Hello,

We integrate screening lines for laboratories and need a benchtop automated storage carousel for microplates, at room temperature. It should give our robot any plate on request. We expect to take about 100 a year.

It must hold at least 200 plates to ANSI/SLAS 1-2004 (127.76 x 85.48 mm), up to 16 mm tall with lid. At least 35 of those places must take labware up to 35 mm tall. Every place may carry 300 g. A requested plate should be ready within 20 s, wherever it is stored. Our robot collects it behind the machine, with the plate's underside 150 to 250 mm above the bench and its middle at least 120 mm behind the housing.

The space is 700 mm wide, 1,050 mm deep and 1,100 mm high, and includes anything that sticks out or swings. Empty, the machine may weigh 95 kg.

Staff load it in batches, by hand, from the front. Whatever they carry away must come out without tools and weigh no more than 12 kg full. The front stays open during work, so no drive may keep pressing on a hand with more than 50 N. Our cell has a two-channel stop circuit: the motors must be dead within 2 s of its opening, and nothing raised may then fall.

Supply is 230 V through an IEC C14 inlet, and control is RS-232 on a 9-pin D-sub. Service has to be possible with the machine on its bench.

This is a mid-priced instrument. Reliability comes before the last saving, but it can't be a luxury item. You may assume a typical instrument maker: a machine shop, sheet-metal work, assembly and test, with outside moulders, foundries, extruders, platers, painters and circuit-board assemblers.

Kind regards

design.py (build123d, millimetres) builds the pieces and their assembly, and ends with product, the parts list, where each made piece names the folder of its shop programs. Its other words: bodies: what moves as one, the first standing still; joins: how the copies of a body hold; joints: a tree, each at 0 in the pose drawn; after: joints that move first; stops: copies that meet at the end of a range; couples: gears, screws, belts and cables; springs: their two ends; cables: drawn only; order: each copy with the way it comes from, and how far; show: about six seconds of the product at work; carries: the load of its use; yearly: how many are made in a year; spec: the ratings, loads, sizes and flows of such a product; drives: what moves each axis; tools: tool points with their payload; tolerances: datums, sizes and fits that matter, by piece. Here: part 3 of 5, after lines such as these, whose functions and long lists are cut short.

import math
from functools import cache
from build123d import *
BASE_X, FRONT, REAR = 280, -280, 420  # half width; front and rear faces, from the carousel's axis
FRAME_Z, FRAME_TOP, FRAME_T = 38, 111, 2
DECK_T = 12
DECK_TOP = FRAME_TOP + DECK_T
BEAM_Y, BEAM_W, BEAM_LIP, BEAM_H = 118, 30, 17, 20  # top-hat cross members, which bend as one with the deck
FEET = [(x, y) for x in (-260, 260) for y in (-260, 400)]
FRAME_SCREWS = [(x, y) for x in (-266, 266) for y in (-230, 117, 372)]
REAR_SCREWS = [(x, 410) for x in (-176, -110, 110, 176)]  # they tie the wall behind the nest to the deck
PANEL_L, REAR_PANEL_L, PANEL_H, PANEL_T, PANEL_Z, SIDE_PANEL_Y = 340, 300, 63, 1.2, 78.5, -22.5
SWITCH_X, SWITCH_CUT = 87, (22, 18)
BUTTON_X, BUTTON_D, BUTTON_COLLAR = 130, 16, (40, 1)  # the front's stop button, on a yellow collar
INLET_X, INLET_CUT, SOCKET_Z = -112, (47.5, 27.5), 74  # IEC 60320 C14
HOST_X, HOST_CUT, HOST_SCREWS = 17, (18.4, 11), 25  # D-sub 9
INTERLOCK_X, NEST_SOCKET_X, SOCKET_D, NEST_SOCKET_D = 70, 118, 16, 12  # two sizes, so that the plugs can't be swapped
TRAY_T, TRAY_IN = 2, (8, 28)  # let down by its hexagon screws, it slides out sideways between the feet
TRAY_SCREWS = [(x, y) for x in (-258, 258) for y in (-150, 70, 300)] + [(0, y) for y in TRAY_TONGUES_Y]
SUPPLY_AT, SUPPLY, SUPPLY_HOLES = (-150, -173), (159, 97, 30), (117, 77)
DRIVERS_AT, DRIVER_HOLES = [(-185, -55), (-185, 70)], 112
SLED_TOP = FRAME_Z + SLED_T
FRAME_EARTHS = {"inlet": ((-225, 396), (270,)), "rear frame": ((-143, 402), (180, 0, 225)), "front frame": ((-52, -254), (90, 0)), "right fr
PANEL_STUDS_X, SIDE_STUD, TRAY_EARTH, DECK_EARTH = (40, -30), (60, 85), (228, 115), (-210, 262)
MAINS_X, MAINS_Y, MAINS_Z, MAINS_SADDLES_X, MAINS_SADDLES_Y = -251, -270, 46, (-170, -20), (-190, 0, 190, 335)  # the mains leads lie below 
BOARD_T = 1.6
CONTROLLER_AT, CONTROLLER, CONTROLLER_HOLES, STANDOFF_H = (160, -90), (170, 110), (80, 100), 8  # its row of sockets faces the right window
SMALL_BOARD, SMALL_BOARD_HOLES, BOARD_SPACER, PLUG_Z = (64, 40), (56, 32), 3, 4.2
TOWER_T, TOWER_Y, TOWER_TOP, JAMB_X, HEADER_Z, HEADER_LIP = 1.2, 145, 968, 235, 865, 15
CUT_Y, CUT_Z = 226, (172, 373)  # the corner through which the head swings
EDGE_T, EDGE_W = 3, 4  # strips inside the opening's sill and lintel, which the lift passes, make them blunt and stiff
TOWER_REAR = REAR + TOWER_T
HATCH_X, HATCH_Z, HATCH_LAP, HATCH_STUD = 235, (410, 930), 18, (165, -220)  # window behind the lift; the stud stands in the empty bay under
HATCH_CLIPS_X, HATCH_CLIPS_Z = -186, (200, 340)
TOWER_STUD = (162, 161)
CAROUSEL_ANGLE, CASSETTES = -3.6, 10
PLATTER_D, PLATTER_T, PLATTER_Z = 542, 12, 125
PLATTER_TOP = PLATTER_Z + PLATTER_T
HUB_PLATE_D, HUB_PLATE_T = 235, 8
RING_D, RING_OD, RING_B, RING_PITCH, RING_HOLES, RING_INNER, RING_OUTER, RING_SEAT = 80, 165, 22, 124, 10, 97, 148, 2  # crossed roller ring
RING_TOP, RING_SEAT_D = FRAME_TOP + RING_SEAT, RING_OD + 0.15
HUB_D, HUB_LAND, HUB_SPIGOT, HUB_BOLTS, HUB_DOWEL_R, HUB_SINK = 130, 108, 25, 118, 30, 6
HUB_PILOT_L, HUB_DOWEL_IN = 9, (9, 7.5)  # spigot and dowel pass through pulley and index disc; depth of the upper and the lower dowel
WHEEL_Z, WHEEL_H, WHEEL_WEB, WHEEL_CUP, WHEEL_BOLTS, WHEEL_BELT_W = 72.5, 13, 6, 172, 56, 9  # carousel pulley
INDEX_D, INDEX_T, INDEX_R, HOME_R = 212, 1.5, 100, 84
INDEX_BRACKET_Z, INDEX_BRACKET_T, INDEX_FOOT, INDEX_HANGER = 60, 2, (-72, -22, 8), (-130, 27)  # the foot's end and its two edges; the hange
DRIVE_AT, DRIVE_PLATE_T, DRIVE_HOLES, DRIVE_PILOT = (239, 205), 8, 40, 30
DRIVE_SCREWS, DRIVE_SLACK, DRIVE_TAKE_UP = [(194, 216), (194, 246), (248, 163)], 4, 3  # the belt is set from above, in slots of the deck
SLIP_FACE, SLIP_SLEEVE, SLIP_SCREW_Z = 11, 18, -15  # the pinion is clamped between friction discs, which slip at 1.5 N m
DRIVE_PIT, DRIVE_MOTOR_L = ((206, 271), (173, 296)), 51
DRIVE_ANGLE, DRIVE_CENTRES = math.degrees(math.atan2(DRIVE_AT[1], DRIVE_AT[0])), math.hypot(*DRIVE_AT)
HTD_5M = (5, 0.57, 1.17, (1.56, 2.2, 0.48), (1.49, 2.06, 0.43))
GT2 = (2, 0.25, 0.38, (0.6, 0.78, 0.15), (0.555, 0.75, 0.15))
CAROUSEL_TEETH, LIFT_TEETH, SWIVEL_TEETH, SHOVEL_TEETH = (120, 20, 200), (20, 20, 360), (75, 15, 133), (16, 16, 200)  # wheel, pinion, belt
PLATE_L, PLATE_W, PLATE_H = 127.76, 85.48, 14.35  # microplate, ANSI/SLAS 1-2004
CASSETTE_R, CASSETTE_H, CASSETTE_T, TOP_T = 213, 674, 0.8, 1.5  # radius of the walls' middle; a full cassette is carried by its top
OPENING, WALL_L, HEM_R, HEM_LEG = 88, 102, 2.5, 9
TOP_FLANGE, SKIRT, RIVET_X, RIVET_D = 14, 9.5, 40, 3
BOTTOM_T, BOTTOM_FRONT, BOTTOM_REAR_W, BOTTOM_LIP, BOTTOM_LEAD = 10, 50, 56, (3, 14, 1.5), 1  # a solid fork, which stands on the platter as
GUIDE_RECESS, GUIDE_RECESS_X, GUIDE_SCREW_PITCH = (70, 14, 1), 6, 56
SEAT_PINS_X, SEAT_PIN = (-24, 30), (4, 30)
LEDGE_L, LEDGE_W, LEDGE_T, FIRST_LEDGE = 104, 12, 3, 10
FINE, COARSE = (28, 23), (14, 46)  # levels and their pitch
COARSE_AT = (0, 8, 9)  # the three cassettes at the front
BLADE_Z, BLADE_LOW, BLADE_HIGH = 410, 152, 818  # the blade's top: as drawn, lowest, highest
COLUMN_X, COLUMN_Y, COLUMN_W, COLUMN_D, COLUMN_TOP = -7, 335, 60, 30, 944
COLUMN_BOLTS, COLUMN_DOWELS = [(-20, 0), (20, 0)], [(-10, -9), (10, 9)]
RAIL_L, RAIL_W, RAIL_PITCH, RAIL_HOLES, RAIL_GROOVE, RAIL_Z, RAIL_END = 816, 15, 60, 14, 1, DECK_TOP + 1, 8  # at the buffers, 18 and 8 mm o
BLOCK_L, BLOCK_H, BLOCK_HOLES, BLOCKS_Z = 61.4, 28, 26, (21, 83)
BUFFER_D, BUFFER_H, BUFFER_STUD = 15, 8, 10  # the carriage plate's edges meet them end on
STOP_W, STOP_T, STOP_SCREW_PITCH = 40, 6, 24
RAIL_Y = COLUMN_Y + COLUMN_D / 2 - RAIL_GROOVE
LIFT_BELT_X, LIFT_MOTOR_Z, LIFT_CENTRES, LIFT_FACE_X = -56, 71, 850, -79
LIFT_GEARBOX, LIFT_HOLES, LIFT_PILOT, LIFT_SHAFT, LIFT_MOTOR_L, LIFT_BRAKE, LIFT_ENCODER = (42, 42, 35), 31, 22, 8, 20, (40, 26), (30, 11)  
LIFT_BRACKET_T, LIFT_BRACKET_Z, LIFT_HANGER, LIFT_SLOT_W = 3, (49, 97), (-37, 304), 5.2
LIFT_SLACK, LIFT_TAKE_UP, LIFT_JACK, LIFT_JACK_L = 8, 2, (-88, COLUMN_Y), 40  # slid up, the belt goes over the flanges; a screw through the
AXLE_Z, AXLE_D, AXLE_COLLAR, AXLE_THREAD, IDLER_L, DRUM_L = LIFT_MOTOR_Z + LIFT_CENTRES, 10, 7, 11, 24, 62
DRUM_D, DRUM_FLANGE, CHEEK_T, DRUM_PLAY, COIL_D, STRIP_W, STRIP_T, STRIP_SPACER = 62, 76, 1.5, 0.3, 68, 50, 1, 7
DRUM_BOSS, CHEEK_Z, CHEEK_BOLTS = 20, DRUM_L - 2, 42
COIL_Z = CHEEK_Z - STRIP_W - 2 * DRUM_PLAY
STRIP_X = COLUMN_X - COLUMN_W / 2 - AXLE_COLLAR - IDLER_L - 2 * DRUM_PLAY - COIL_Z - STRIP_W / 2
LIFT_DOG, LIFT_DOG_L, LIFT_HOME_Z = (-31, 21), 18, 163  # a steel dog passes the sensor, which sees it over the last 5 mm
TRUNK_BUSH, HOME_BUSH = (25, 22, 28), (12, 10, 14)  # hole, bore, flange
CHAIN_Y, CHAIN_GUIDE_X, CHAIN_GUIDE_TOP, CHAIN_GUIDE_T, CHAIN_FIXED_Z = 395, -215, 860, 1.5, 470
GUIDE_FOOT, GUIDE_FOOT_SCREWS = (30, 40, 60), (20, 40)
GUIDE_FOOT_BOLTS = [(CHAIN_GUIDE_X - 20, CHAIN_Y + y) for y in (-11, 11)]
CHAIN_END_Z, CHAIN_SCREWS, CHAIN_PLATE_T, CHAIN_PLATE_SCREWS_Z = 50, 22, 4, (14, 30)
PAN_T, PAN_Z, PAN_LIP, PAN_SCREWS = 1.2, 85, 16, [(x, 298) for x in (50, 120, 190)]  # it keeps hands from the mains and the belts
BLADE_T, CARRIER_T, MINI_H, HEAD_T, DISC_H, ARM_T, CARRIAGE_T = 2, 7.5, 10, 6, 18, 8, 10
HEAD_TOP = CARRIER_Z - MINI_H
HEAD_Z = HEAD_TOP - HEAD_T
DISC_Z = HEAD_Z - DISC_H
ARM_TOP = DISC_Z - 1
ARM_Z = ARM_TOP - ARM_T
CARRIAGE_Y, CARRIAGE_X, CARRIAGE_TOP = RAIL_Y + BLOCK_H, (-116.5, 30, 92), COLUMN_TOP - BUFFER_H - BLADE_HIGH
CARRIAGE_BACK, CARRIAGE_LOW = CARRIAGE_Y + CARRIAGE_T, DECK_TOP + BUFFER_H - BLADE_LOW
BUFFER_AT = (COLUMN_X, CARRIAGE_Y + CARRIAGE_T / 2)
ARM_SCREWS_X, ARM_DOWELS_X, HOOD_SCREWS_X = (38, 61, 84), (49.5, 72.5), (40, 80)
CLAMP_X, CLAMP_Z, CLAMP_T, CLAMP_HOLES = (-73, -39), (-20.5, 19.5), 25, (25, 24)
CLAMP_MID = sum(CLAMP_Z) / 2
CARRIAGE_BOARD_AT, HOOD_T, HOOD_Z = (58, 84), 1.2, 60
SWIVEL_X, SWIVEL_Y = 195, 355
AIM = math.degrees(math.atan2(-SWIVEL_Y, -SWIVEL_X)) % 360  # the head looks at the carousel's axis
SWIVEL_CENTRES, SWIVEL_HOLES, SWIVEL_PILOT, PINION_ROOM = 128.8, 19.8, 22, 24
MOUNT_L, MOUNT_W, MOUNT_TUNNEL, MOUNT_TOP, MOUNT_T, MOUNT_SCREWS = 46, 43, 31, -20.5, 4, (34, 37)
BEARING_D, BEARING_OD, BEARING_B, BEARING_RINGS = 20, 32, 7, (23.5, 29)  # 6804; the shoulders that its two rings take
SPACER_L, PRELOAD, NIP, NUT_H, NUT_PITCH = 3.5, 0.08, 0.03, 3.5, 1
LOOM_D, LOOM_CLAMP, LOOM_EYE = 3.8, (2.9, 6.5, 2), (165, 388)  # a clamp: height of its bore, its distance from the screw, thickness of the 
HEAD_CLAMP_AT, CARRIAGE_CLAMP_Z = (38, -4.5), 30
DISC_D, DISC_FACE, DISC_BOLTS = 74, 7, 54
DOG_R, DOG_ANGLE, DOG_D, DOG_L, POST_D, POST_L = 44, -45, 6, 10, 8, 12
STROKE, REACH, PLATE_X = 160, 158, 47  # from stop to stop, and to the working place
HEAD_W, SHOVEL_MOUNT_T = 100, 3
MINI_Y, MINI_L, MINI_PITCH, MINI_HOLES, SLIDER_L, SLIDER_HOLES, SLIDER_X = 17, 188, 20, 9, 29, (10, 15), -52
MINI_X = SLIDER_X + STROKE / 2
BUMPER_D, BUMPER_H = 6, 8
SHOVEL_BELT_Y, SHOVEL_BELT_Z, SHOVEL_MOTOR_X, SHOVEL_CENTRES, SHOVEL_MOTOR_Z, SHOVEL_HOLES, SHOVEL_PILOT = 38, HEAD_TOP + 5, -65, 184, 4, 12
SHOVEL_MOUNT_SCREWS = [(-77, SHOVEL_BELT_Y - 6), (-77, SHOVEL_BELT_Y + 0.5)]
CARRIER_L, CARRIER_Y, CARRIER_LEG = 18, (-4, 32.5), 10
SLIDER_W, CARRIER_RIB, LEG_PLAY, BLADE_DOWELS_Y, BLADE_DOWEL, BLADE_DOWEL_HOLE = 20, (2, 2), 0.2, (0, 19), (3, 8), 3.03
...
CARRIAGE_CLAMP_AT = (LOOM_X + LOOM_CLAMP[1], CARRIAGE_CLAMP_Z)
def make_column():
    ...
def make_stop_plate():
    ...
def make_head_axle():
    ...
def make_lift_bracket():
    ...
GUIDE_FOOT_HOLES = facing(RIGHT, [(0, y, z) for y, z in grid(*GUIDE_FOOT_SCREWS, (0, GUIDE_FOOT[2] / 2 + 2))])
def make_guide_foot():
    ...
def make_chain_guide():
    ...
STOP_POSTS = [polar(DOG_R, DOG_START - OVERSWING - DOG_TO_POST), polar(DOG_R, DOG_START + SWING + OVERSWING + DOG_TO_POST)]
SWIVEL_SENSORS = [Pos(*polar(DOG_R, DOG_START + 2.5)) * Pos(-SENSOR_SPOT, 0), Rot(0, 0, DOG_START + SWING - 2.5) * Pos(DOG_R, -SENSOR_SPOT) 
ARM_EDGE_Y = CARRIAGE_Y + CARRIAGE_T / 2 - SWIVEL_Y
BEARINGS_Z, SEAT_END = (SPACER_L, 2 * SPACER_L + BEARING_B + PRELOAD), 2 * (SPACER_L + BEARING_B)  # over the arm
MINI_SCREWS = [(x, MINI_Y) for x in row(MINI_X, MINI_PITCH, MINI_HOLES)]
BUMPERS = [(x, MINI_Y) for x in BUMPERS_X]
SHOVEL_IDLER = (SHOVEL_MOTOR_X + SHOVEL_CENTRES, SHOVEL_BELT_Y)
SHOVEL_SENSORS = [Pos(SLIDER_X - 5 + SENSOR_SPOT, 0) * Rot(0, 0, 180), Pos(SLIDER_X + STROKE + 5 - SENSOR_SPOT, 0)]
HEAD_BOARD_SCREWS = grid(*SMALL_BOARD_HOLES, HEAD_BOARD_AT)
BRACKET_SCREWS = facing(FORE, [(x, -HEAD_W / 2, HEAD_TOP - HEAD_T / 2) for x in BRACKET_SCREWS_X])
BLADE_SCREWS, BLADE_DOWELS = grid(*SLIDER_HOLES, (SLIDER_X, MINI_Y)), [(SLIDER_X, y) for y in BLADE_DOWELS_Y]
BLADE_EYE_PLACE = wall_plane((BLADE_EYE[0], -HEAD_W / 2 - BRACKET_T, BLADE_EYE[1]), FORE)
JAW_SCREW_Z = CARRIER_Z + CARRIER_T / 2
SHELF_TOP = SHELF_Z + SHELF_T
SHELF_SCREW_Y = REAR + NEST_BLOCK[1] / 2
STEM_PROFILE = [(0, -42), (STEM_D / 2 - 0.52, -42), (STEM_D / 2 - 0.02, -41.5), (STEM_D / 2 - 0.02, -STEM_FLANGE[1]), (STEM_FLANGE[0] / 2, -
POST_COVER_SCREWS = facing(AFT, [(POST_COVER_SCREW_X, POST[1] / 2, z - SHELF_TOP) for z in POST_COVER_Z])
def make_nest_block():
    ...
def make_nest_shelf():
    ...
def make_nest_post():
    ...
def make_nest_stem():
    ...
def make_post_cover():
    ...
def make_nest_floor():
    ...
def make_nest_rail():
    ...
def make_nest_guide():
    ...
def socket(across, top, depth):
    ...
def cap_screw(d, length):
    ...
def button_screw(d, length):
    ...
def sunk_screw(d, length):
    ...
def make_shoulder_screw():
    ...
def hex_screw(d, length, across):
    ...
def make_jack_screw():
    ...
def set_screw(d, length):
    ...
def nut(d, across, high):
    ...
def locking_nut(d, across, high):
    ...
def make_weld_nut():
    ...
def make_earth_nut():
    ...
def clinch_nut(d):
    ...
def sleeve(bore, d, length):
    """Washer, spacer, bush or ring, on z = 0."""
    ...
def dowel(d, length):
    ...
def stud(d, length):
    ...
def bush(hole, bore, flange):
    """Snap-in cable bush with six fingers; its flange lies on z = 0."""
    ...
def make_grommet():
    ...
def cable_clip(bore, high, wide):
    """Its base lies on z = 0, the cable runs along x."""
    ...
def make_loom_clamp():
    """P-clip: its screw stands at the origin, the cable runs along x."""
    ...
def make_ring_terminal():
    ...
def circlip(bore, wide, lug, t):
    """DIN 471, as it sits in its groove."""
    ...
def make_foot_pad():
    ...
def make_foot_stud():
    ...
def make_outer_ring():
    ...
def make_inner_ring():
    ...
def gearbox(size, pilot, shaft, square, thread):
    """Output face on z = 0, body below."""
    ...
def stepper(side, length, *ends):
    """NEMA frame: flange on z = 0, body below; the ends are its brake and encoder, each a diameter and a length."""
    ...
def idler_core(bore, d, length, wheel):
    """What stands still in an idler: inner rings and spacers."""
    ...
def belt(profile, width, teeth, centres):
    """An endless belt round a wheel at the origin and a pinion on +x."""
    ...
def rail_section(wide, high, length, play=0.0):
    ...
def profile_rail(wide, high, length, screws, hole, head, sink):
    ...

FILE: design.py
def rail_block(rail, length, steel, wide, high, gap, pattern, thread, depth):
    with BuildPart() as runner:
        block((-steel / 2, steel / 2), (-wide / 2, wide / 2), (gap, high))
        block((-length / 2, length / 2), (0.4 - wide / 2, wide / 2 - 0.4), (gap, high - 0.5))  # end caps with wipers
        add(rail_section(*rail, length, 0.03), mode=CUT)
        holes(level(grid(*pattern), high), thread, depth)
    return runner.part


def make_buffer():
    with BuildPart() as rubber:
        post(BUFFER_D, (0, BUFFER_H))
        post(4, (-BUFFER_STUD, 0))
    return rubber.part


def make_belt_clamp():
    """Toothed clamping plate: its face lies on z = 0, the belt runs along y."""
    long = CLAMP_Z[1] - CLAMP_Z[0]
    with BuildPart() as clamp:
        Box(33, long, 8, align=UNDER)
        rack(HTD_5M, 8, Plane(origin=(0, 0, 0), x_dir=AFT, z_dir=LEFT), 17)
        holes(level(grid(*CLAMP_HOLES), 0), 4, 8)
    return clamp.part


def make_belt_jaw():
    """Toothed jaw for the shovel's belt: z = 0 on the carrier's leg, y up, the screw at the origin."""
    low = SHOVEL_BELT_Z - JAW_SCREW_Z
    with BuildPart() as jaw:
        block((-4, 4), (low - 3.3, 3), (0, 3.5))
        block((-4, 4), (low - 3.3, low + 3.3), (0, 0.65), CUT)
        rack(GT2, 4, Plane(origin=(0, low, 0.65), x_dir=RIGHT, z_dir=FORE), 6.6)
        post(CLEAR[3], (0, 3.5), mode=CUT)
    return jaw.part

def make_spring_strip():
    """The drawn-out length of the constant-force spring, its four leaves drawn as one; its eye is at the origin."""
    with BuildPart() as strip:
        block((-STRIP_W / 2, STRIP_W / 2), (-STRIP_T, 0), (-8, AXLE_Z - BLADE_Z - CLAMP_MID))
        holes(facing(AFT, [(0, 0, 0)]), CLEAR[4], STRIP_T)
    return strip.part


def dog(length):
    with BuildPart() as standoff:
        post(DOG_D, (0, length))
        post(3, (-5, 0))
        socket(2.5, length, 2)
    return standoff.part


def make_chain_end():
    with BuildPart() as end:
        block((-15, 15), (-12, 12), (0, 3))
        block((-7.5, 7.5), (-12, 12), (0, 16))
        holes(facing(AFT, [(0, 12, 9)]), 11, 24)
        holes(level(grid(CHAIN_SCREWS, 0), 3), CLEAR[3], 3)
    return end.part


# ---------------------------------------------------------------- bought electrics
def make_sensor():
    with BuildPart() as sensor:
        block((-7, SENSOR_SPOT + 4), (-4, 4), (0, SENSOR_FOOT))
        block((4, SENSOR_SPOT + 4), (-4, 4), (0, SENSOR_H))
        post(3.2, (0, SENSOR_FOOT), mode=CUT)
    return sensor.part


def make_plate_sensor():
    with BuildPart() as sensor:
        block((-13, 13), (-6, 6), (0, 5))
        post(8.4, (-FLOOR_T + 0.5, 0))
        post(3.2, (0, 5), grid(EYE_PITCH, 0), CUT)
    return sensor.part


READER_FACE = [(15, -10), (6, -33)]


def make_reader():
    with BuildPart() as reader:
        with BuildSketch(Plane.XZ):
            Polygon((-15, 0), (-15, -26), *READER_FACE[::-1], (15, 0), align=None)
        extrude(amount=15, both=True)
        holes(level(grid(0, READER_SCREWS), 0), 3, 6)
    return reader.part


def make_reader_window():
    (x0, z0), (x1, z1) = READER_FACE
    with BuildPart() as window:
        with BuildSketch(Plane(origin=((x0 + x1) / 2, 0, (z0 + z1) / 2), x_dir=AFT, z_dir=(z0 - z1, 0, x1 - x0))):
            RectangleRounded(24, 18, 2)
        extrude(amount=0.8)
    return window.part


def make_supply():
    with BuildPart() as supply:
        Box(*SUPPLY, align=ON)
        block((62.5, 80), (-47, 47), (8, 30), CUT)
        block((64, 77), (-35, 35), (8, 20))  # terminal strip: L, N, earth, two minus, two plus
        post(6, (17, 20), [(70.5, y) for y in row(0, 9.5, 7)], CUT)
        with Locations(*[(x, y, 30) for x in row(-8, 12, 10) for y in (-22, 22)]):
            Box(4, 34, 1, align=UNDER, mode=CUT)
        holes(level(grid(*SUPPLY_HOLES), 0, DOWN), 3, 4.5)
    return supply.part


def make_stepper_driver():
    with BuildPart() as driver:
        Box(75, 118, 3, align=ON)
        block((-37.5, 25), (-50, 50), (0, 34))
        block((25, 37.5), (-45, 45), (0, 20))  # plug-in terminals
        with Locations(*[(x, 0, 34) for x in row(-8, 7, 7)]):
            Box(3.5, 100, 6, align=UNDER, mode=CUT)
        post(3.5, (0, 3), grid(0, DRIVER_HOLES), CUT)
    return driver.part


def snap_in(cut, rim, thick, depth):
    """Body of a unit that snaps into a panel; z = 0 is the panel's face."""
    with BuildSketch() as bezel:
        RectangleRounded(*rim, 1.5)
    extrude(bezel.sketch, amount=thick)
    Box(cut[0] - 0.3, cut[1] - 0.3, depth, align=UNDER)
    x = cut[0] / 2
    with BuildSketch(Plane.XZ) as barbs:
        Polygon((x - 0.2, -PANEL_T), (x - 0.2, -8), (x + 0.5, -PANEL_T), align=None)
        mirror(about=Plane.YZ)
    extrude(barbs.sketch, amount=4, both=True)


def make_switch():
    with BuildPart() as switch:
        snap_in(SWITCH_CUT, (26, 21), 5, 13)
        block((-9.6, 9.6), (-7.6, 7.6), (-3, 5), CUT)
        holes(facing(AFT, [(0, 8.4, 2)]), 2.06, 16.8)
        with Locations(*[(x, y, -13) for x, y in grid(10, 9)]):
            Box(0.8, 4.8, 7, align=UNDER)
    return switch.part


def make_rocker():
    with BuildPart() as rocker:
        with BuildSketch(Plane.XZ):
            Polygon((-8.3, 0), (8.3, 0), (8.3, 5.8), (0, 6.2), (-8.3, 8), align=None)
        extrude(amount=7.5, both=True)
        with Locations(Location((0, 0, 2), (90, 0, 0))):
            Cylinder(1, 16.6)
    return rocker.part


def make_stop_button():
    """Emergency stop button; z = 0 is its collar's face."""
    r = BUTTON_D / 2
    with BuildPart() as stop:
        turned([(0, -24), (r - 0.5, -24), (r - 0.5, -10), (r, -10), (r, 0), (12, 0), (12, 6), (9, 6), (9, 10), (15, 10), (15, 20), (12, 22), (0, 22)])
    return stop.part


def make_inlet():
    with BuildPart() as inlet:
        snap_in(INLET_CUT, (51, 31), 3, 26)
        with BuildSketch(Plane.XY.offset(3)) as mouth:  # IEC 60320 C14
            with Locations((-8, 0)):
                Rectangle(24.5, 16.5)
            chamfer(mouth.vertices().group_by(Axis.Y)[-1], 5)
        extrude(amount=-17, mode=CUT)
        with Locations((-15, -2, -14), (-1, -2, -14), (-8, 2, -14)):
            Box(2, 4, 14, align=ON)
        block((10, 20), (-11, 11), (2, 3), CUT)  # fuse drawer
        with Locations(*[(x, 0, -26) for x in row(0, 12, 3)]):
            Box(0.8, 6.3, 7, align=UNDER)
    return inlet.part


def make_host_socket():
    with BuildPart() as host:
        block((-15.5, 15.5), (-6.25, 6.25), (-PANEL_T - 1, -PANEL_T))
        block((-9.5, 9.5), (-5.3, 5.3), (-9, -PANEL_T))
        post(5.6, (-PANEL_T - 3.5, -PANEL_T), grid(HOST_SCREWS, 0))
        plate([(-7.4, -4), (7.4, -4), (8.7, 4), (-8.7, 4)], (-PANEL_T, 5), 2)
        post(1.1, (0, 5), [(x, 1.4) for x in row(0, 2.77, 5)] + [(x, -1.4) for x in row(0, 2.77, 4)], CUT)
        post(3, (-5, 0), grid(HOST_SCREWS, 0), CUT)
    return host.part


def make_round_socket(d, pins):
    r = d / 2
    with BuildPart() as round_socket:
        turned([(0, -10), (r, -10), (r, 0), (r + 1.5, 0), (r + 1.5, 2), (r, 2), (r, 9), (r - 1.5, 9), (r - 1.5, -2), (0, -2)])
        post(d / 10, (-2, 6), circle(r - 1, pins, 90 + 180 / pins))
        block((-1, 1), (r - 2.7, r - 1.4), (-2, 9))  # key
    return round_socket.part


def make_round_plug(d):
    r = d / 2
    with BuildPart() as plug:
        turned([(r, 3), (r + 1.5, 3), (r + 1.5, 13), (r - 0.5, 14), (r - 0.5, 26), (r / 2, 34), (0, 34), (0, 9), (r, 9)])
    return plug.part


def make_microplate():
    with BuildPart() as microplate:
        with BuildSketch():
            RectangleRounded(PLATE_L, PLATE_W, 3.2)
        extrude(amount=2.4)
        with BuildSketch():
            RectangleRounded(PLATE_L - 3, PLATE_W - 3, 2)
        extrude(amount=PLATE_H)
        post(6.9, (3.5, PLATE_H), [(x, y) for x in row(0, 9, 12) for y in row(0, 9, 8)], CUT)
    return microplate.part


# ---------------------------------------------------------------- where each copy lies, body by body
def aimed(origin, way, x):
    return Plane(origin=origin, x_dir=x, z_dir=way).location


def on(frame, places):
    return [frame * p for p in places]


def grub(wheel, r, z, second=False):
    """A set screw on the shaft's flat; a second one stands square to it."""
    return on(wheel, facing(RIGHT, [(r, 0, z)]) + facing(AFT, [(0, r + 0.5, z)]) * second)


HOME = Location()
TURN, LIFT = Rot(0, 0, CAROUSEL_ANGLE), Pos(0, 0, BLADE_Z)
PIVOT = LIFT * Pos(SWIVEL_X, SWIVEL_Y)
HEAD = PIVOT * Rot(0, 0, AIM)
NEST = Pos(NEST_X, NEST_Y, NEST_Z)
NEST_SIDES = [NEST * Rot(0, 0, angle) for angle in (0, 180)]
POST_FOOT = Pos(NEST_X, POST_Y, SHELF_TOP)
CAROUSEL_FACE, LIFT_FACE = aimed((*DRIVE_AT, FRAME_TOP), DOWN, RIGHT), aimed((LIFT_FACE_X, COLUMN_Y, LIFT_MOTOR_Z), RIGHT, UP)
SWIVEL_FACE, SHOVEL_FACE = LIFT * aimed((SWIVEL_X - SWIVEL_CENTRES, SWIVEL_Y, MOUNT_TOP), DOWN, RIGHT), HEAD * aimed((SHOVEL_MOTOR_X, SHOVEL_BELT_Y, SHOVEL_MOTOR_Z), DOWN, RIGHT)
CAROUSEL_SHAFT, LIFT_OUTPUT = aimed((*DRIVE_AT, FRAME_TOP), DOWN, (*polar(-1, DRIVE_ANGLE), 0)), LIFT_FACE * Rot(0, 0, -90)
CAROUSEL_PINION, LIFT_PINION = CAROUSEL_SHAFT * Pos(0, 0, FRAME_TOP - WHEEL_Z - WHEEL_H / 2), LIFT_OUTPUT * Pos(0, 0, LIFT_BELT_X - LIFT_FACE_X)
SWIVEL_PINION, SHOVEL_PINION = SWIVEL_FACE * Pos(0, 0, MOUNT_TOP - DISC_Z - DISC_FACE / 2), SHOVEL_FACE * Pos(0, 0, SHOVEL_MOTOR_Z - SHOVEL_BELT_Z)
AXLE = aimed((COLUMN_X - COLUMN_W / 2, COLUMN_Y, AXLE_Z), LEFT, DOWN)
LIFT_IDLER, DRUM = AXLE * Pos(0, 0, AXLE_COLLAR + IDLER_L / 2), AXLE * Pos(0, 0, AXLE_COLLAR + IDLER_L + DRUM_PLAY)
SHOVEL_WHEEL = HEAD * Pos(*SHOVEL_IDLER, SHOVEL_BELT_Z) * Rot(0, 0, 180)
SWITCH = FRONT_WALL * Pos(SWITCH_X, 0, PANEL_T)
BUTTON = FRONT_WALL * Pos(BUTTON_X, 0, PANEL_T + BUTTON_COLLAR[1])
rear_socket = lambda x: REAR_WALL * Pos(-x, SOCKET_Z - PANEL_Z, PANEL_T)
INTERLOCK_SOCKET, NEST_SOCKET = rear_socket(INTERLOCK_X), rear_socket(NEST_SOCKET_X)
EARTH_STUDS = [Pos(*TRAY_EARTH, FRAME_Z - TRAY_T), aimed((TOWER_STUD[0], TOWER_REAR, TOWER_STUD[1]), FORE, DOWN), *[Pos(x, y, FRAME_Z) for x, y in FRAME_STUDS]]
PANEL_STUDS = [aimed((x, y, SOCKET_Z), way, LEFT) for x, y, way in zip(PANEL_STUDS_X, (FRONT, REAR), (AFT, FORE))]
PANEL_STUDS += [aimed((side * BASE_X, *SIDE_STUD), (-side, 0, 0), AFT) for side in (1, -1)]
HATCH_EARTH = HATCH * aimed((*HATCH_STUD, TOWER_T), DOWN, FORE)
# Each earth point: its bare seat, and the ways in which its tags point
EARTHS = {"tray": (EARTH_STUDS[0] * Pos(0, 0, TRAY_T), (90,)), "tower": (EARTH_STUDS[1] * Pos(0, 0, TOWER_T), (0,)),
          **{name: (place, (0,)) for name, place in zip(("front", "rear", "right", "left"), PANEL_STUDS)}, "hatch": (HATCH_EARTH * Pos(0, 0, TOWER_T), (180,)),
          **{name: (Pos(*at, FRAME_Z + FRAME_T), ways) for name, (at, ways) in FRAME_EARTHS.items()},
          "deck": (aimed((*DECK_EARTH, FRAME_TOP), DOWN, LEFT), (0,))}
EARTH_TAGS = {(name, k): seat * Pos(0, 0, 0.8 * k) * Rot(0, 0, way) for name, (seat, ways) in EARTHS.items() for k, way in enumerate(ways)}
*EARTH_NUTS, EARTH_SCREW = [seat * Pos(0, 0, 0.8 * len(ways)) for seat, ways in EARTHS.values()]
CONTROLLER_PLACE = Pos(*CONTROLLER_AT, FRAME_Z + STANDOFF_H) * Rot(0, 0, -90)
CARRIAGE_BOARD = LIFT * wall_plane((CARRIAGE_BOARD_AT[0], CARRIAGE_BACK + BOARD_SPACER, CARRIAGE_BOARD_AT[1]), AFT)
HEAD_BOARD = HEAD * Pos(*HEAD_BOARD_AT, HEAD_TOP + BOARD_SPACER)
GUIDE = Pos(CHAIN_GUIDE_X, CHAIN_Y, DECK_TOP)
CHAIN_ENDS = [wall_plane((CHAIN_GUIDE_X + CHAIN_GUIDE_T, CHAIN_Y, CHAIN_FIXED_Z), RIGHT), LIFT * wall_plane((CARRIAGE_X[0] - CHAIN_PLATE_T, CHAIN_Y, CHAIN_END_Z), LEFT)]
JAW = HEAD * wall_plane((SLIDER_X, CARRIER_Y[1], JAW_SCREW_Z), AFT)
EYE, HEAD_EYE = NEST * aimed((*EYE_AT, 0), DOWN, RIGHT), HEAD * BLADE_EYE_PLACE
BASE_SENSORS = [Pos(x, y, INDEX_BRACKET_Z + INDEX_BRACKET_T) * Rot(0, 0, 90) for x, y in INDEX_SENSORS]
LIFT_SENSOR = aimed((LIFT_DOG[0], COLUMN_Y + COLUMN_D / 2, LIFT_HOME_Z), AFT, UP)
ARM_SENSORS, HEAD_SENSORS = on(PIVOT * Pos(0, 0, ARM_TOP), SWIVEL_SENSORS), on(HEAD * Pos(0, 0, HEAD_TOP + SENSOR_SHIM), SHOVEL_SENSORS)
over = lambda places, z: [p * Pos(0, 0, z) for p in places]
behind = lambda points, y=CARRIAGE_BACK: on(LIFT, facing(AFT, [(x, y, z) for x, z in points]))
SEATS = on(TURN * Pos(0, 0, PLATTER_TOP), STATIONS)
RACKS = over(SEATS, BOTTOM_T)
WALLS = [(rack * Rot(0, 0, 90 - 90 * side) * Pos(0, OPENING / 2), COARSE if k in COARSE_AT else FINE, side) for k, rack in enumerate(RACKS) for side in (1, -1)]
WALL_NAMES = {FINE: "Fine wall", COARSE: "Coarse wall"}
LEDGE_NAMES = {1: "Ledge", -1: "Left ledge"}
SPINDLE = PIVOT * Pos(0, 0, ARM_TOP)
BEARINGS = [SPINDLE * Pos(0, 0, z) for z in BEARINGS_Z]
INNER_RINGS = [place * Pos(0, 0, -PRELOAD * k) for k, place in enumerate(BEARINGS)]
STRIP_Y = CARRIAGE_Y - STRIP_SPACER
COVER = POST_FOOT * Pos(POST_COVER_X, (POST[1] - POST_COVER) / 2 + POST_COVER_T) * Rot(0, 0, 90)
SMALL_CLIP, LOOM_GUIDE, TRUNK_CLIP, MAINS_SADDLE = (4.2, 3.5, 7.5), (6, 4.2, 8), (8, 8.1, 12), (7.5, MAINS_Z - FRAME_Z - FRAME_T, 12)  # bore, its height, width of the base
CARRIAGE_CLAMP, HEAD_CLAMP = LIFT * aimed((CARRIAGE_CLAMP_AT[0], CARRIAGE_BACK, CARRIAGE_CLAMP_AT[1]), AFT, DOWN), HEAD * Pos(*HEAD_CLAMP_AT, HEAD_TOP)
STOP = Pos(COLUMN_X, COLUMN_Y, COLUMN_TOP)
HEAD_CLIP, HEAD_LEADS_X = (3.2, 2.6, 7.5), (-20, 2)  # the leads of shovel motor and reader lie flat on the bracket, clear of the tallest labware

PLACES = {
    "base": {
        "Frame": [HOME], "Cross member": [Pos(0, y, FRAME_TOP) for y in (-BEAM_Y, BEAM_Y)], "Deck": [Pos(0, 0, FRAME_TOP)],
        "Deck screw": level(FRAME_SCREWS + BEAM_SCREWS + REAR_SCREWS, FRAME_TOP - FRAME_T, DOWN),
        "Well pan": [HOME], "Pan screw": level(PAN_SCREWS, FRAME_TOP - PAN_T, DOWN), "Trunk bush": level([TRUNK_HOLE], DECK_TOP), "Sensor bush": level([HOME_HOLE], DECK_TOP),
        "Panel nut": [p for wall, length in PANELS for p in on(wall, level(panel_screws(length), -FRAME_T, DOWN))], "Tray nut": level(TRAY_SCREWS, FRAME_Z + FRAME_T),
        "Mains saddle": [aimed((MAINS_X, y, FRAME_Z + FRAME_T), UP, AFT) for y in MAINS_SADDLES_Y] + [Pos(x, MAINS_Y, FRAME_Z + FRAME_T) for x in MAINS_SADDLES_X],
        "Foot pad": level(FEET, 0), "Foot stud": level(FEET, 0), "Foot block": level(FEET, FRAME_Z + FRAME_T),
        "Nest nut": [p for wall in NEST_WALLS for p in on(wall, level(grid(*NEST_HOLES), -FRAME_T, DOWN))],
        "Front panel": [FRONT_WALL], "Side panel": SIDE_WALLS, "Rear panel": [REAR_WALL],
        "Panel screw": [wall * Pos(x, y, PANEL_T) for wall, length in PANELS for x, y in panel_screws(length)],
        "Power switch": [SWITCH], "Mains inlet": [rear_socket(INLET_X)], "Host socket": [rear_socket(HOST_X)],
        "Jack screw": on(rear_socket(HOST_X), level(grid(HOST_SCREWS, 0), 0)),
        "Round socket": [INTERLOCK_SOCKET], "Socket nut": over([INTERLOCK_SOCKET], -PANEL_T - 3), "Round plug": [INTERLOCK_SOCKET],
        "Nest socket": [NEST_SOCKET], "Nest socket nut": over([NEST_SOCKET], -PANEL_T - 3), "Nest plug": [NEST_SOCKET],
        "Button collar": over([BUTTON], -BUTTON_COLLAR[1]), "Stop button": [BUTTON], "Button nut": over([BUTTON], -BUTTON_COLLAR[1] - PANEL_T - 3),
        "Tray": [Pos(0, 0, FRAME_Z)], "Tray screw": level(TRAY_SCREWS, FRAME_Z - TRAY_T, DOWN),
        "Plate stud": level(SLED_STUDS, FRAME_Z - TRAY_T), "Knurled nut": level(SLED_STUDS, SLED_TOP),
        **{name: [Pos(0, 0, FRAME_Z)] for name in ("Supply plate", "Controller plate", "Driver plate")},
        "Power supply": level([SUPPLY_AT], SLED_TOP), "Supply screw": level(SUPPLY_SCREWS, FRAME_Z, DOWN),
        "Stepper driver": [Pos(x, y, SLED_TOP) for x, y in DRIVERS_AT], "Driver stud": level(DRIVER_SCREWS, FRAME_Z), "Driver nut": level(DRIVER_SCREWS, SLED_TOP + 3),
        "Standoff": level(STANDOFFS, FRAME_Z), "Controller board": [CONTROLLER_PLACE], "Controller screw": on(CONTROLLER_PLACE, level(CONTROLLER_SCREWS, BOARD_T)),
        "Earth stud": EARTH_STUDS, "Panel stud": PANEL_STUDS, "Earth tag": list(EARTH_TAGS.values()), "Earth nut": EARTH_NUTS, "Earth screw": [EARTH_SCREW],
        "Main bearing outer ring": [Pos(0, 0, RING_TOP - RING_B)], "Outer ring screw": level(circle(RING_OUTER, RING_HOLES), RING_TOP - RING_B + 5.4, DOWN),
        "Hanger": HANGERS, "Hanger screw": [hanger * p for hanger in HANGERS for p in over(HANGER_TOP_HOLES, DECK_T)],
        "Index bracket": [HOME], "Index bracket screw": over(on(HANGERS[1], HANGER_FACE_HOLES), INDEX_BRACKET_T),
        "Index sensor": BASE_SENSORS, "Index sensor screw": over(BASE_SENSORS, SENSOR_FOOT), "Index sensor nut": level(INDEX_SENSORS, INDEX_BRACKET_Z, DOWN),
        "Drive plate": [Pos(*DRIVE_AT, FRAME_TOP - DRIVE_PLATE_T)], "Drive plate screw": level(DRIVE_SCREWS, DECK_TOP),
        "Carousel gearbox": [CAROUSEL_FACE], "Carousel motor": [aimed((DRIVE_AT[0], DRIVE_AT[1] + 27, FRAME_TOP + 28.2), FORE, RIGHT)],
        "Carousel gearbox screw": on(CAROUSEL_FACE, level(grid(DRIVE_HOLES, DRIVE_HOLES), DRIVE_PLATE_T)),
        "Carousel belt": [Pos(0, 0, WHEEL_Z + WHEEL_H / 2) * Rot(0, 0, DRIVE_ANGLE)],
        "Column": [Pos(COLUMN_X, COLUMN_Y, DECK_TOP)], "Column bolt": on(Pos(COLUMN_X, COLUMN_Y), level(COLUMN_BOLTS, FRAME_TOP, DOWN)),
        "Column dowel": on(Pos(COLUMN_X, COLUMN_Y), level(COLUMN_DOWELS, FRAME_TOP + 1)),
        "Lift rail": [aimed((COLUMN_X, RAIL_Y, RAIL_Z + RAIL_L / 2), AFT, UP)], "Lift rail screw": facing(AFT, [(COLUMN_X, RAIL_Y + 9.7, z) for z in RAIL_SCREWS_Z]),
        "Stop plate": [STOP], "Stop plate screw": on(STOP, level(STOP_SCREWS, STOP_T)), "Lift buffer": level([BUFFER_AT], DECK_TOP) + level([BUFFER_AT], COLUMN_TOP, DOWN),
        "Head axle": [AXLE], "Axle washer": facing(RIGHT, [(COLUMN_X + COLUMN_W / 2, COLUMN_Y, AXLE_Z)]), "Axle screw": facing(RIGHT, [(COLUMN_X + COLUMN_W / 2 + 1.2, COLUMN_Y, AXLE_Z)]),
        "Lift idler core": [LIFT_IDLER], "Axle circlip": [AXLE * Pos(0, 0, AXLE_GROOVE[2] - 1)],
        "Lift bracket": [HOME], "Lift bracket screw": over(on(HANGERS[0], HANGER_FACE_HOLES), LIFT_BRACKET_T),
        "Lift gearbox": [LIFT_FACE], "Lift motor": [LIFT_FACE * Pos(0, 0, -LIFT_GEARBOX[2])], "Lift gearbox screw": on(LIFT_FACE, level(grid(LIFT_HOLES, LIFT_HOLES), LIFT_BRACKET_T)),
        "Tension screw": level([LIFT_JACK], LIFT_MOTOR_Z + LIFT_GEARBOX[0] / 2 + LIFT_JACK_L), "Tension nut": level([LIFT_JACK], DECK_TOP),
        "Lift belt": [LIFT_IDLER], "Lift sensor": [LIFT_SENSOR], "Lift sensor screw": over([LIFT_SENSOR], SENSOR_FOOT),
        "Guide foot": [GUIDE], "Guide foot bolt": level(GUIDE_FOOT_BOLTS, DECK_TOP + GUIDE_FOOT[2]), "Chain guide": [GUIDE], "Chain guide screw": over(on(GUIDE, GUIDE_FOOT_HOLES), CHAIN_GUIDE_T),
        "Guide clip": [aimed((CHAIN_GUIDE_X + CHAIN_GUIDE_T, CHAIN_Y, z), RIGHT, UP) for z in (280, 420)],
        "Fixed chain end": CHAIN_ENDS[:1], "Fixed chain screw": on(CHAIN_ENDS[0], level(grid(CHAIN_SCREWS, 0), 3)),
        "Chain nut": on(CHAIN_ENDS[0], level(grid(CHAIN_SCREWS, 0), -CHAIN_GUIDE_T, DOWN)),
        "Tower shell": [HOME], "Tower cap": [HOME], "Edge strip": [Pos(0, 0, z) for z in (CUT_Z[0] - EDGE_T, CUT_Z[1])], "Tower clip": [aimed((HATCH_CLIPS_X, REAR, z), FORE, UP) for z in HATCH_CLIPS_Z],
        "Shoulder screw": level(TAB_SCREWS, DECK_TOP), "Tower screw": over(SKIRT_SCREWS, TOWER_T),
        "Tower hatch": [HATCH], "Hatch stud": [HATCH_EARTH], "Hatch nut": on(HATCH, level(HATCH_SCREWS, -TOWER_T, DOWN)), "Hatch screw": on(HATCH, level(HATCH_SCREWS, TOWER_T)),
        "Nest block": NEST_WALLS[:1], "Nest block screw": on(NEST_WALLS[0], level(grid(*NEST_HOLES), NEST_BLOCK[1])),
        "Nest shelf": [Pos(NEST_X, POST_Y, SHELF_Z)], "Shelf screw": level(grid(SHELF_SCREWS, 0, (NEST_X, SHELF_SCREW_Y)), SHELF_TOP),
        "Nest post": [POST_FOOT], "Post screw": on(POST_FOOT, level(grid(POST_SCREWS, 0), -SHELF_T, DOWN)),
        "Post cover": [COVER], "Grommet": on(COVER, facing(LEFT, [(-POST_COVER / 2, POST_COVER_X - POST_LEAD[0], POST_LEAD[1])])),
        "Post cover screw": over(on(POST_FOOT, POST_COVER_SCREWS), POST_COVER_T),
        "Nest stem": [Pos(NEST_X, POST_Y, NEST_Z)], "Stem set screw": facing(LEFT, [(NEST_X + STEM_PROFILE[2][0] * -1 - 8, POST_Y, z) for z in POST_SET_Z]),
        "Nest floor": [NEST], "Floor screw": level(grid(STEM_SCREWS, 0, (NEST_X, POST_Y)), NEST_Z + FLOOR_T),
        "Nest rail": [side * Pos(FLOOR_W / 2, 0) for side in NEST_SIDES],
        "Nest rail screw": [side * p for side in NEST_SIDES for p in facing(RIGHT, [(FLOOR_W / 2 + NEST_RAIL_T, y, FLOOR_T / 2) for y in row(0, NEST_RAIL_SCREWS, 2)])],
        "Nest guide": [side * Pos(FLOOR_W / 2 + NEST_RAIL_T, y) for side in NEST_SIDES for y in (-NEST_GUIDE_Y, NEST_GUIDE_Y)],
        "Nest guide screw": [side * p for side in NEST_SIDES for p in facing(RIGHT, [(FLOOR_W / 2 + NEST_RAIL_T + NEST_GUIDE[0], y, NEST_GUIDE_Z) for y in (-NEST_GUIDE_Y, NEST_GUIDE_Y)])],
        "Plate sensor": [EYE], "Plate sensor screw": on(EYE, level(grid(EYE_PITCH, 0), 5))},
    "rocker": {"Switch rocker": [SWITCH]},

    "carousel": {
        "Main bearing inner ring": [TURN * Pos(0, 0, RING_TOP - RING_B)], "Hub": [TURN * Pos(0, 0, RING_TOP)], "Inner ring screw": on(TURN, level(circle(RING_INNER, RING_HOLES), PLATTER_Z - HUB_SINK)),
        "Carousel pulley": [TURN * Pos(0, 0, WHEEL_Z)], "Index disc": [TURN * Pos(0, 0, WHEEL_Z)], "Pulley screw": on(TURN, level(WHEEL_SCREWS, WHEEL_Z - INDEX_T, DOWN)),
        "Hub dowel": on(TURN, level(HUB_DOWEL, PLATTER_Z - HUB_DOWEL_IN[0]) + level(HUB_DOWEL, RING_TOP + HUB_END + HUB_DOWEL_IN[1], DOWN)),
        "Platter": [TURN * Pos(0, 0, PLATTER_Z)], "Hub plate": [TURN * Pos(0, 0, PLATTER_TOP)],
        "Platter screw": on(TURN, level(HUB_SCREWS, PLATTER_TOP + HUB_PLATE_T)),
        "Seat guide": SEATS, "Seat screw": [rack * p for rack in RACKS for p in level(GUIDE_SCREWS, -GUIDE_RECESS[2])],
        "Cassette bottom": RACKS, "Seat pin": [rack * p for rack in RACKS for p in over(SEAT_PIN_HOLES, -SEAT_PIN[1])],
        "Cassette spine": RACKS, "Spine screw": [rack * p for rack in RACKS for p in level(SPINE_SCREWS, -BOTTOM_T, DOWN)],
        "Cassette top": over(RACKS, CASSETTE_H), "Top screw": [rack * p for rack in RACKS for p in level(SPINE_SCREWS, CASSETTE_H)],
        **{name: [wall for wall, levels, _ in WALLS if levels == kind] for kind, name in WALL_NAMES.items()},
        "Wall screw": [rack * p for rack in RACKS for p in over(on_flanks(WALL_SCREWS), CASSETTE_T)],
        "Rivet": [wall * p for wall, _, _ in WALLS for p in facing(AFT, [(x, CASSETTE_T, RIVET_Z) for x in (-RIVET_X, RIVET_X)])],
        **{name: [wall * Pos(0, 0, z - LEDGE_T / 2) for wall, levels, side in WALLS if side == hand for z in ledge_heights(levels)] for hand, name in LEDGE_NAMES.items()}},
    "carousel pinion": {"Carousel shaft": [CAROUSEL_SHAFT], "Carousel pinion": [CAROUSEL_PINION], "Slip hub": [CAROUSEL_PINION], "Carousel set screw": grub(CAROUSEL_PINION, 11.5, SLIP_SCREW_Z, True)},
    "lift pinion": {"Lift shaft": [LIFT_OUTPUT], "Lift pinion": [LIFT_PINION], "Lift set screw": grub(LIFT_PINION, LIFT_SHAFT / 2 + 5.5, -14, True)},
    "lift idler": {"Lift idler": [LIFT_IDLER]},
    "drum": {"Spring drum": [DRUM], "Spring coil": [DRUM * Pos(0, 0, COIL_Z + DRUM_PLAY)], "Drum cheek": [DRUM * Pos(0, 0, CHEEK_Z)], "Cheek screw": on(DRUM, level(circle(CHEEK_BOLTS, 3), CHEEK_Z + CHEEK_T))},
    "carriage": {
        "Lift block": [LIFT * aimed((COLUMN_X, RAIL_Y, z), AFT, UP) for z in BLOCKS_Z], "Carriage plate": [LIFT * Pos(0, CARRIAGE_Y)], "Block screw": behind(BLOCK_SCREWS),
        "Clamp block": [LIFT * Pos(0, CARRIAGE_Y)], "Clamp screw": behind(CLAMP_SCREWS),
        "Belt clamp": [LIFT * wall_plane((LIFT_BELT_X, COLUMN_Y + tip_radius(HTD_5M, LIFT_TEETH[0]), CLAMP_MID), AFT)],
        "Balance spring": [LIFT * Pos(STRIP_X, STRIP_Y, CLAMP_MID)], "Spring screw": on(LIFT, facing(FORE, [(STRIP_X, STRIP_Y - STRIP_T, CLAMP_MID)])),
        "Spring spacer": behind([(STRIP_X, CLAMP_MID)], STRIP_Y), "Lift dog": on(LIFT, facing(FORE, [(LIFT_DOG[0], CARRIAGE_Y, LIFT_DOG[1])])),
        "Carriage clip": [LIFT * aimed((COLUMN_X, CARRIAGE_BACK, CARRIAGE_BOARD_AT[1]), AFT, RIGHT)], "Arm clip": [LIFT * aimed((*LOOM_EYE, ARM_Z), DOWN, RIGHT)],
        "Carriage loom clamp": [CARRIAGE_CLAMP], "Carriage loom screw": over([CARRIAGE_CLAMP], LOOM_CLAMP[2]),
        "Chain plate": CHAIN_ENDS[1:], "Chain plate screw": on(CHAIN_ENDS[1], level(CHAIN_PLATE_HOLES, 0)),
        "Moving chain end": CHAIN_ENDS[1:], "Moving chain screw": on(CHAIN_ENDS[1], level(grid(CHAIN_SCREWS, 0), 3)),
        "Carriage board": [CARRIAGE_BOARD], "Carriage board spacer": behind(CARRIAGE_BOARD_SCREWS), "Carriage board screw": on(CARRIAGE_BOARD, level(grid(*SMALL_BOARD_HOLES), BOARD_T)),
        "Hood": [LIFT], "Hood screw": on(LIFT, level([(x, CARRIAGE_Y + CARRIAGE_T / 2) for x in HOOD_SCREWS_X], CARRIAGE_TOP + HOOD_T)),
        "Arm": [PIVOT * Pos(0, 0, ARM_TOP)], "Arm screw": on(LIFT, level([(x, SWIVEL_Y + ARM_EDGE_Y) for x in ARM_SCREWS_X], ARM_Z, DOWN)),
        "Arm dowel": on(LIFT, level([(x, SWIVEL_Y + ARM_EDGE_Y) for x in ARM_DOWELS_X], ARM_Z + 1)),
        "Swivel mount": [PIVOT * Pos(-SWIVEL_CENTRES, 0, ARM_TOP)], "Swivel mount screw": on(PIVOT, level(grid(*MOUNT_SCREWS, (-SWIVEL_CENTRES, 0)), ARM_Z, DOWN)),
        "Swivel gearbox": [SWIVEL_FACE], "Swivel motor": [SWIVEL_FACE * Pos(0, 0, -35)], "Swivel gearbox screw": on(SWIVEL_FACE, level(grid(SWIVEL_HOLES, SWIVEL_HOLES), MOUNT_T)),
        "Swivel belt": [PIVOT * Pos(0, 0, DISC_Z + DISC_FACE / 2) * Rot(0, 0, 180)],
        "Spindle": [SPINDLE], "Spindle liner": [SPINDLE], "Swivel bearing inner ring": INNER_RINGS, "Inner spacer": over(INNER_RINGS, -SPACER_L), "Spindle nut": over(INNER_RINGS[1:], BEARING_B),
        "Stop post": on(PIVOT, level(STOP_POSTS, ARM_TOP)), "Stop post screw": on(PIVOT, level(STOP_POSTS, ARM_TOP + POST_L)),
        "Swivel sensor": ARM_SENSORS, "Swivel sensor screw": over(ARM_SENSORS, SENSOR_FOOT)},
    "swivel pinion": {"Swivel shaft": [SWIVEL_FACE], "Swivel pinion": [SWIVEL_PINION], "Swivel set screw": grub(SWIVEL_PINION, 6.5, -8)},
    "head": {
        "Swivel bearing outer ring": BEARINGS, "Outer spacer": over(BEARINGS[:1], BEARING_B), "Swivel disc": [HEAD * Pos(0, 0, DISC_Z)], "Head plate": [HEAD], "Disc screw": on(HEAD, level(circle(DISC_BOLTS, 4), HEAD_TOP)),
        "Dog": on(HEAD, level([polar(DOG_R, DOG_ANGLE)], HEAD_Z, DOWN)),
        "Shovel rail": [HEAD * Pos(MINI_X, MINI_Y, HEAD_TOP)], "Shovel rail screw": on(HEAD, level(MINI_SCREWS, HEAD_TOP + 3)),
        "Shovel bumper": on(HEAD, level(BUMPERS, HEAD_TOP)), "Bumper screw": on(HEAD, level(BUMPERS, HEAD_TOP + BUMPER_H)),
        "Shovel mount": [HEAD * Pos(SHOVEL_MOTOR_X, SHOVEL_BELT_Y, HEAD_TOP)], "Shovel mount screw": on(HEAD, level(SHOVEL_MOUNT_SCREWS, HEAD_Z, DOWN)),
        "Shovel motor": [SHOVEL_FACE], "Shovel motor screw": on(SHOVEL_FACE, level(grid(SHOVEL_HOLES, SHOVEL_HOLES), SHOVEL_MOUNT_T)),
        "Shovel idler core": [SHOVEL_WHEEL], "Shovel idler screw": over([SHOVEL_WHEEL], 5), "Shovel belt": [SHOVEL_WHEEL],
        "Head loom clamp": [HEAD_CLAMP], "Head loom screw": over([HEAD_CLAMP], LOOM_CLAMP[2]), "Head clip": [HEAD * aimed((x, -HEAD_W / 2, 35), AFT, UP) for x in HEAD_LEADS_X],
        "Sensor shim": over(HEAD_SENSORS, -SENSOR_SHIM), "Shovel sensor": HEAD_SENSORS, "Shovel sensor screw": over(HEAD_SENSORS, SENSOR_FOOT),
        "Head board": [HEAD_BOARD], "Head board spacer": on(HEAD, level(HEAD_BOARD_SCREWS, HEAD_TOP)), "Head board screw": on(HEAD_BOARD, level(grid(*SMALL_BOARD_HOLES), BOARD_T)),
        "Reader bracket": [HEAD], "Bracket screw": over(on(HEAD, BRACKET_SCREWS), BRACKET_T),
        "Blade sensor": [HEAD_EYE], "Blade sensor screw": on(HEAD_EYE, level(grid(EYE_PITCH, 0), 5)),
        "Barcode reader": [HEAD * Pos(READER_X, 0, BRACKET_TOP - BRACKET_T)], "Reader window": [HEAD * Pos(READER_X, 0, BRACKET_TOP - BRACKET_T)],
        "Reader screw": on(HEAD, level(grid(0, READER_SCREWS, (READER_X, 0)), BRACKET_TOP))},
    "shovel pinion": {"Shovel shaft": [SHOVEL_FACE], "Shovel pinion": [SHOVEL_PINION], "Shovel set screw": grub(SHOVEL_PINION, 5.5, -7.3)},
    "shovel idler": {"Shovel idler": [SHOVEL_WHEEL]},
    "shovel": {
        "Shovel block": [HEAD * Pos(SLIDER_X, MINI_Y, HEAD_TOP)], "Carrier": [HEAD * Pos(SLIDER_X, 0)], "Belt jaw": [JAW], "Jaw screw": over([JAW], 3.5),
        "Blade dowel": on(HEAD, level(BLADE_DOWELS, -BLADE_DOWEL[1])), "Blade": [HEAD], "Blade screw": on(HEAD, level(BLADE_SCREWS, 0)), "Blade pin": on(HEAD, level(PINS, 0)), "Microplate": [HEAD * Pos(PLATE_X, 0)]},
}
AT = {name: places for body in PLACES.values() for name, places in body.items()}


def lay(name, piece):
    return [place * piece for place in AT[name]]


if __name__ == "__main__":
    sensor, chain_end, spacer = make_sensor(), make_chain_end(), sleeve(3.2, 6, BOARD_SPACER)
    loom_clamp = make_loom_clamp()
    assembly = Compound(children=[
        *lay("Frame", make_frame()),  # Frame
        *lay("Cross member", make_cross_member()),  # Cross member
        *lay("Deck", make_deck()),  # Deck
        *lay("Deck screw", cap_screw(4, 12)),  # Deck screw
        *lay("Well pan", make_well_pan()),  # Well pan
        *lay("Pan screw", button_screw(4, 8)),  # Pan screw
        *lay("Trunk bush", bush(*TRUNK_BUSH)),  # Trunk bush
        *lay("Sensor bush", bush(*HOME_BUSH)),  # Sensor bush
        *lay("Panel nut", clinch_nut(3)),  # Panel nut
        *lay("Tray nut", clinch_nut(4)),  # Tray nut
        *lay("Mains saddle", cable_clip(*MAINS_SADDLE)),  # Mains saddle
        *lay("Foot pad", make_foot_pad()),  # Foot pad
        *lay("Foot stud", make_foot_stud()),  # Foot stud
        *lay("Foot block", make_foot_block()),  # Foot block
        *lay("Nest nut", make_weld_nut()),  # Nest nut
        *lay("Front panel", make_front_panel()),  # Front panel
        *lay("Side panel", make_side_panel()),  # Side panel
        *lay("Rear panel", make_rear_panel()),  # Rear panel
        *lay("Panel screw", button_screw(3, 6)),  # Panel screw
        *lay("Power switch", make_switch()),  # Power switch
        *lay("Mains inlet", make_inlet()),  # Mains inlet
        *lay("Host socket", make_host_socket()),  # Host socket
        *lay("Jack screw", make_jack_screw()),  # Jack screw
        *lay("Round socket", make_round_socket(SOCKET_D, 4)),  # Round socket
        *lay("Socket nut", nut(SOCKET_D, 19, 3)),  # Socket nut
        *lay("Round plug", make_round_plug(SOCKET_D)),  # Round plug
        *lay("Nest socket", make_round_socket(NEST_SOCKET_D, 3)),  # Nest socket
        *lay("Nest socket nut", nut(NEST_SOCKET_D, 15, 3)),  # Nest socket nut
        *lay("Nest plug", make_round_plug(NEST_SOCKET_D)),  # Nest plug
        *lay("Button collar", sleeve(BUTTON_D + 0.2, *BUTTON_COLLAR)),  # Button collar
        *lay("Stop button", make_stop_button()),  # Stop button
        *lay("Button nut", nut(BUTTON_D, 19, 3)),  # Button nut
        *lay("Tray", make_tray()),  # Tray
        *lay("Tray screw", hex_screw(4, 8, 7)),  # Tray screw
        *lay("Plate stud", stud(4, 12)),  # Plate stud
        *lay("Knurled nut", sleeve(4, 16, 4)),  # Knurled nut
        *lay("Supply plate", make_supply_plate()),  # Supply plate
        *lay("Controller plate", make_controller_plate()),  # Controller plate
        *lay("Driver plate", make_driver_plate()),  # Driver plate
        *lay("Power supply", make_supply()),  # Power supply
        *lay("Supply screw", button_screw(3, 5)),  # Supply screw
        *lay("Stepper driver", make_stepper_driver()),  # Stepper driver
        *lay("Driver stud", stud(3, 10)),  # Driver stud
        *lay("Driver nut", locking_nut(3, 5.5, 4)),  # Driver nut
        *lay("Standoff", sleeve(3, 4.2, STANDOFF_H)),  # Standoff
        *lay("Controller board", make_controller_board()),  # Controller board
        *lay("Controller screw", cap_screw(3, 6)),  # Controller screw
        *lay("Earth stud", stud(4, 12)),  # Earth stud
        *lay("Panel stud", stud(4, 10)),  # Panel stud
        *lay("Hatch stud", stud(4, 12)),  # Hatch stud
        *lay("Earth tag", make_ring_terminal()),  # Earth tag
        *lay("Earth nut", make_earth_nut()),  # Earth nut
        *lay("Earth screw", button_screw(4, 8)),  # Earth screw
        *lay("Main bearing outer ring", make_outer_ring()),  # Main bearing outer ring
        *lay("Outer ring screw", cap_screw(5, 25)),  # Outer ring screw
        *lay("Hanger", make_hanger()),  # Hanger
        *lay("Hanger screw", sunk_screw(5, 25)),  # Hanger screw
        *lay("Index bracket", make_index_bracket()),  # Index bracket
        *lay("Index bracket screw", cap_screw(5, 12)),  # Index bracket screw
        *lay("Index sensor", sensor),  # Index sensor
        *lay("Index sensor screw", cap_screw(3, 12)),  # Index sensor screw
        *lay("Index sensor nut", locking_nut(3, 5.5, 4)),  # Index sensor nut
        *lay("Drive plate", make_drive_plate()),  # Drive plate
        *lay("Drive plate screw", button_screw(5, 20)),  # Drive plate screw
        *lay("Carousel gearbox", gearbox((56, 54, 56.4), DRIVE_PILOT, 12, DRIVE_HOLES, 5)),  # Carousel gearbox
        *lay("Carousel motor", stepper(56, DRIVE_MOTOR_L, (30, 12))),  # Carousel motor
        *lay("Carousel gearbox screw", cap_screw(5, 16)),  # Carousel gearbox screw
        *lay("Carousel belt", belt(HTD_5M, WHEEL_BELT_W, CAROUSEL_TEETH, DRIVE_CENTRES)),  # Carousel belt
        *lay("Column", make_column()),  # Column
        *lay("Column bolt", cap_screw(8, 30)),  # Column bolt
        *lay("Column dowel", dowel(5, 20)),  # Column dowel
        *lay("Lift rail", profile_rail(RAIL_W, 15, RAIL_L, [z - RAIL_Z - RAIL_L / 2 for z in RAIL_SCREWS_Z], 4.5, 7.5, 5.3)),  # Lift rail
        *lay("Lift rail screw", cap_screw(4, 16)),  # Lift rail screw
        *lay("Stop plate", make_stop_plate()),  # Stop plate
        *lay("Stop plate screw", cap_screw(5, 16)),  # Stop plate screw
        *lay("Lift buffer", make_buffer()),  # Lift buffer
        *lay("Head axle", make_head_axle()),  # Head axle
        *lay("Axle washer", sleeve(5.3, 15, 1.2)),  # Axle washer
        *lay("Axle screw", cap_screw(5, 10)),  # Axle screw
        *lay("Lift idler core", idler_core(AXLE_D, 14, IDLER_L, 20)),  # Lift idler core
        *lay("Axle circlip", circlip(AXLE_GROOVE[0], 1.8, 3.3, 1)),  # Axle circlip
        *lay("Lift bracket", make_lift_bracket()),  # Lift bracket
        *lay("Lift bracket screw", cap_screw(5, 16)),  # Lift bracket screw
        *lay("Lift gearbox", gearbox(LIFT_GEARBOX, LIFT_PILOT, LIFT_SHAFT, LIFT_HOLES, 3)),  # Lift gearbox
        *lay("Lift motor", stepper(LIFT_GEARBOX[0], LIFT_MOTOR_L, LIFT_BRAKE, LIFT_ENCODER)),  # Lift motor
        *lay("Lift gearbox screw", cap_screw(3, 8)),  # Lift gearbox screw
        *lay("Tension screw", hex_screw(5, LIFT_JACK_L, 8)),  # Tension screw
        *lay("Tension nut", nut(5, 8, 4.7)),  # Tension nut
        *lay("Lift belt", belt(HTD_5M, 15, LIFT_TEETH, LIFT_CENTRES)),  # Lift belt
        *lay("Lift sensor", sensor),  # Lift sensor
        *lay("Lift sensor screw", cap_screw(3, 10)),  # Lift sensor screw
        *lay("Guide foot", make_guide_foot()),  # Guide foot
        *lay("Guide foot bolt", cap_screw(6, 70)),  # Guide foot bolt
        *lay("Chain guide", make_chain_guide()),  # Chain guide
        *lay("Chain guide screw", button_screw(4, 10)),  # Chain guide screw
        *lay("Guide clip", cable_clip(*TRUNK_CLIP)),  # Guide clip
        *lay("Fixed chain end", chain_end),  # Fixed chain end
        *lay("Fixed chain screw", cap_screw(3, 10)),  # Fixed chain screw
        *lay("Chain nut", locking_nut(3, 5.5, 4)),  # Chain nut
        *lay("Tower shell", make_tower_shell()),  # Tower shell
        *lay("Tower cap", make_tower_cap()),  # Tower cap
        *lay("Edge strip", make_edge_strip()),  # Edge strip
        *lay("Tower clip", cable_clip(*SMALL_CLIP)),  # Tower clip
        *lay("Shoulder screw", make_shoulder_screw()),  # Shoulder screw
        *lay("Tower screw", button_screw(4, 10)),  # Tower screw
        *lay("Tower hatch", make_tower_hatch()),  # Tower hatch
        *lay("Hatch nut", clinch_nut(4)),  # Hatch nut
        *lay("Hatch screw", button_screw(4, 6)),  # Hatch screw
        *lay("Nest block", make_nest_block()),  # Nest block
        *lay("Nest block screw", cap_screw(5, 35)),  # Nest block screw
        *lay("Nest shelf", make_nest_shelf()),  # Nest shelf
        *lay("Shelf screw", cap_screw(5, 16)),  # Shelf screw
        *lay("Nest post", make_nest_post()),  # Nest post
        *lay("Post screw", sunk_screw(5, 16)),  # Post screw
        *lay("Post cover", make_post_cover()),  # Post cover
        *lay("Grommet", make_grommet()),  # Grommet
        *lay("Post cover screw", button_screw(3, 6)),  # Post cover screw
        *lay("Nest stem", make_nest_stem()),  # Nest stem
        *lay("Stem set screw", set_screw(5, 8)),  # Stem set screw
        *lay("Nest floor", make_nest_floor()),  # Nest floor
        *lay("Floor screw", sunk_screw(3, 10)),  # Floor screw
        *lay("Nest rail", make_nest_rail()),  # Nest rail
        *lay("Nest rail screw", button_screw(3, 12)),  # Nest rail screw
        *lay("Nest guide", make_nest_guide()),  # Nest guide
        *lay("Nest guide screw", button_screw(3, 14)),  # Nest guide screw
        *lay("Plate sensor", make_plate_sensor()),  # Plate sensor
        *lay("Plate sensor screw", button_screw(3, 10)),  # Plate sensor screw
        *lay("Switch rocker", make_rocker()),  # Switch rocker
        *lay("Main bearing inner ring", make_inner_ring()),  # Main bearing inner ring
        *lay("Hub", make_hub()),  # Hub
        *lay("Inner ring screw", cap_screw(5, 20)),  # Inner ring screw
        *lay("Carousel pulley", make_carousel_pulley()),  # Carousel pulley
        *lay("Index disc", make_index_disc()),  # Index disc
        *lay("Pulley screw", cap_screw(5, 16)),  # Pulley screw
        *lay("Hub dowel", dowel(5, 16)),  # Hub dowel
        *lay("Platter", make_platter()),  # Platter
        *lay("Hub plate", make_hub_plate()),  # Hub plate
        *lay("Platter screw", cap_screw(6, 30)),  # Platter screw
        *lay("Seat guide", make_seat_guide()),  # Seat guide
        *lay("Seat screw", sunk_screw(4, 16)),  # Seat screw
        *lay("Seat pin", dowel(*SEAT_PIN)),  # Seat pin
        *lay("Cassette bottom", make_cassette_bottom()),  # Cassette bottom
        *lay("Cassette top", make_cassette_top()),  # Cassette top
        *lay("Top screw", button_screw(4, 12)),  # Top screw
        *lay("Cassette spine", make_cassette_spine()),  # Cassette spine
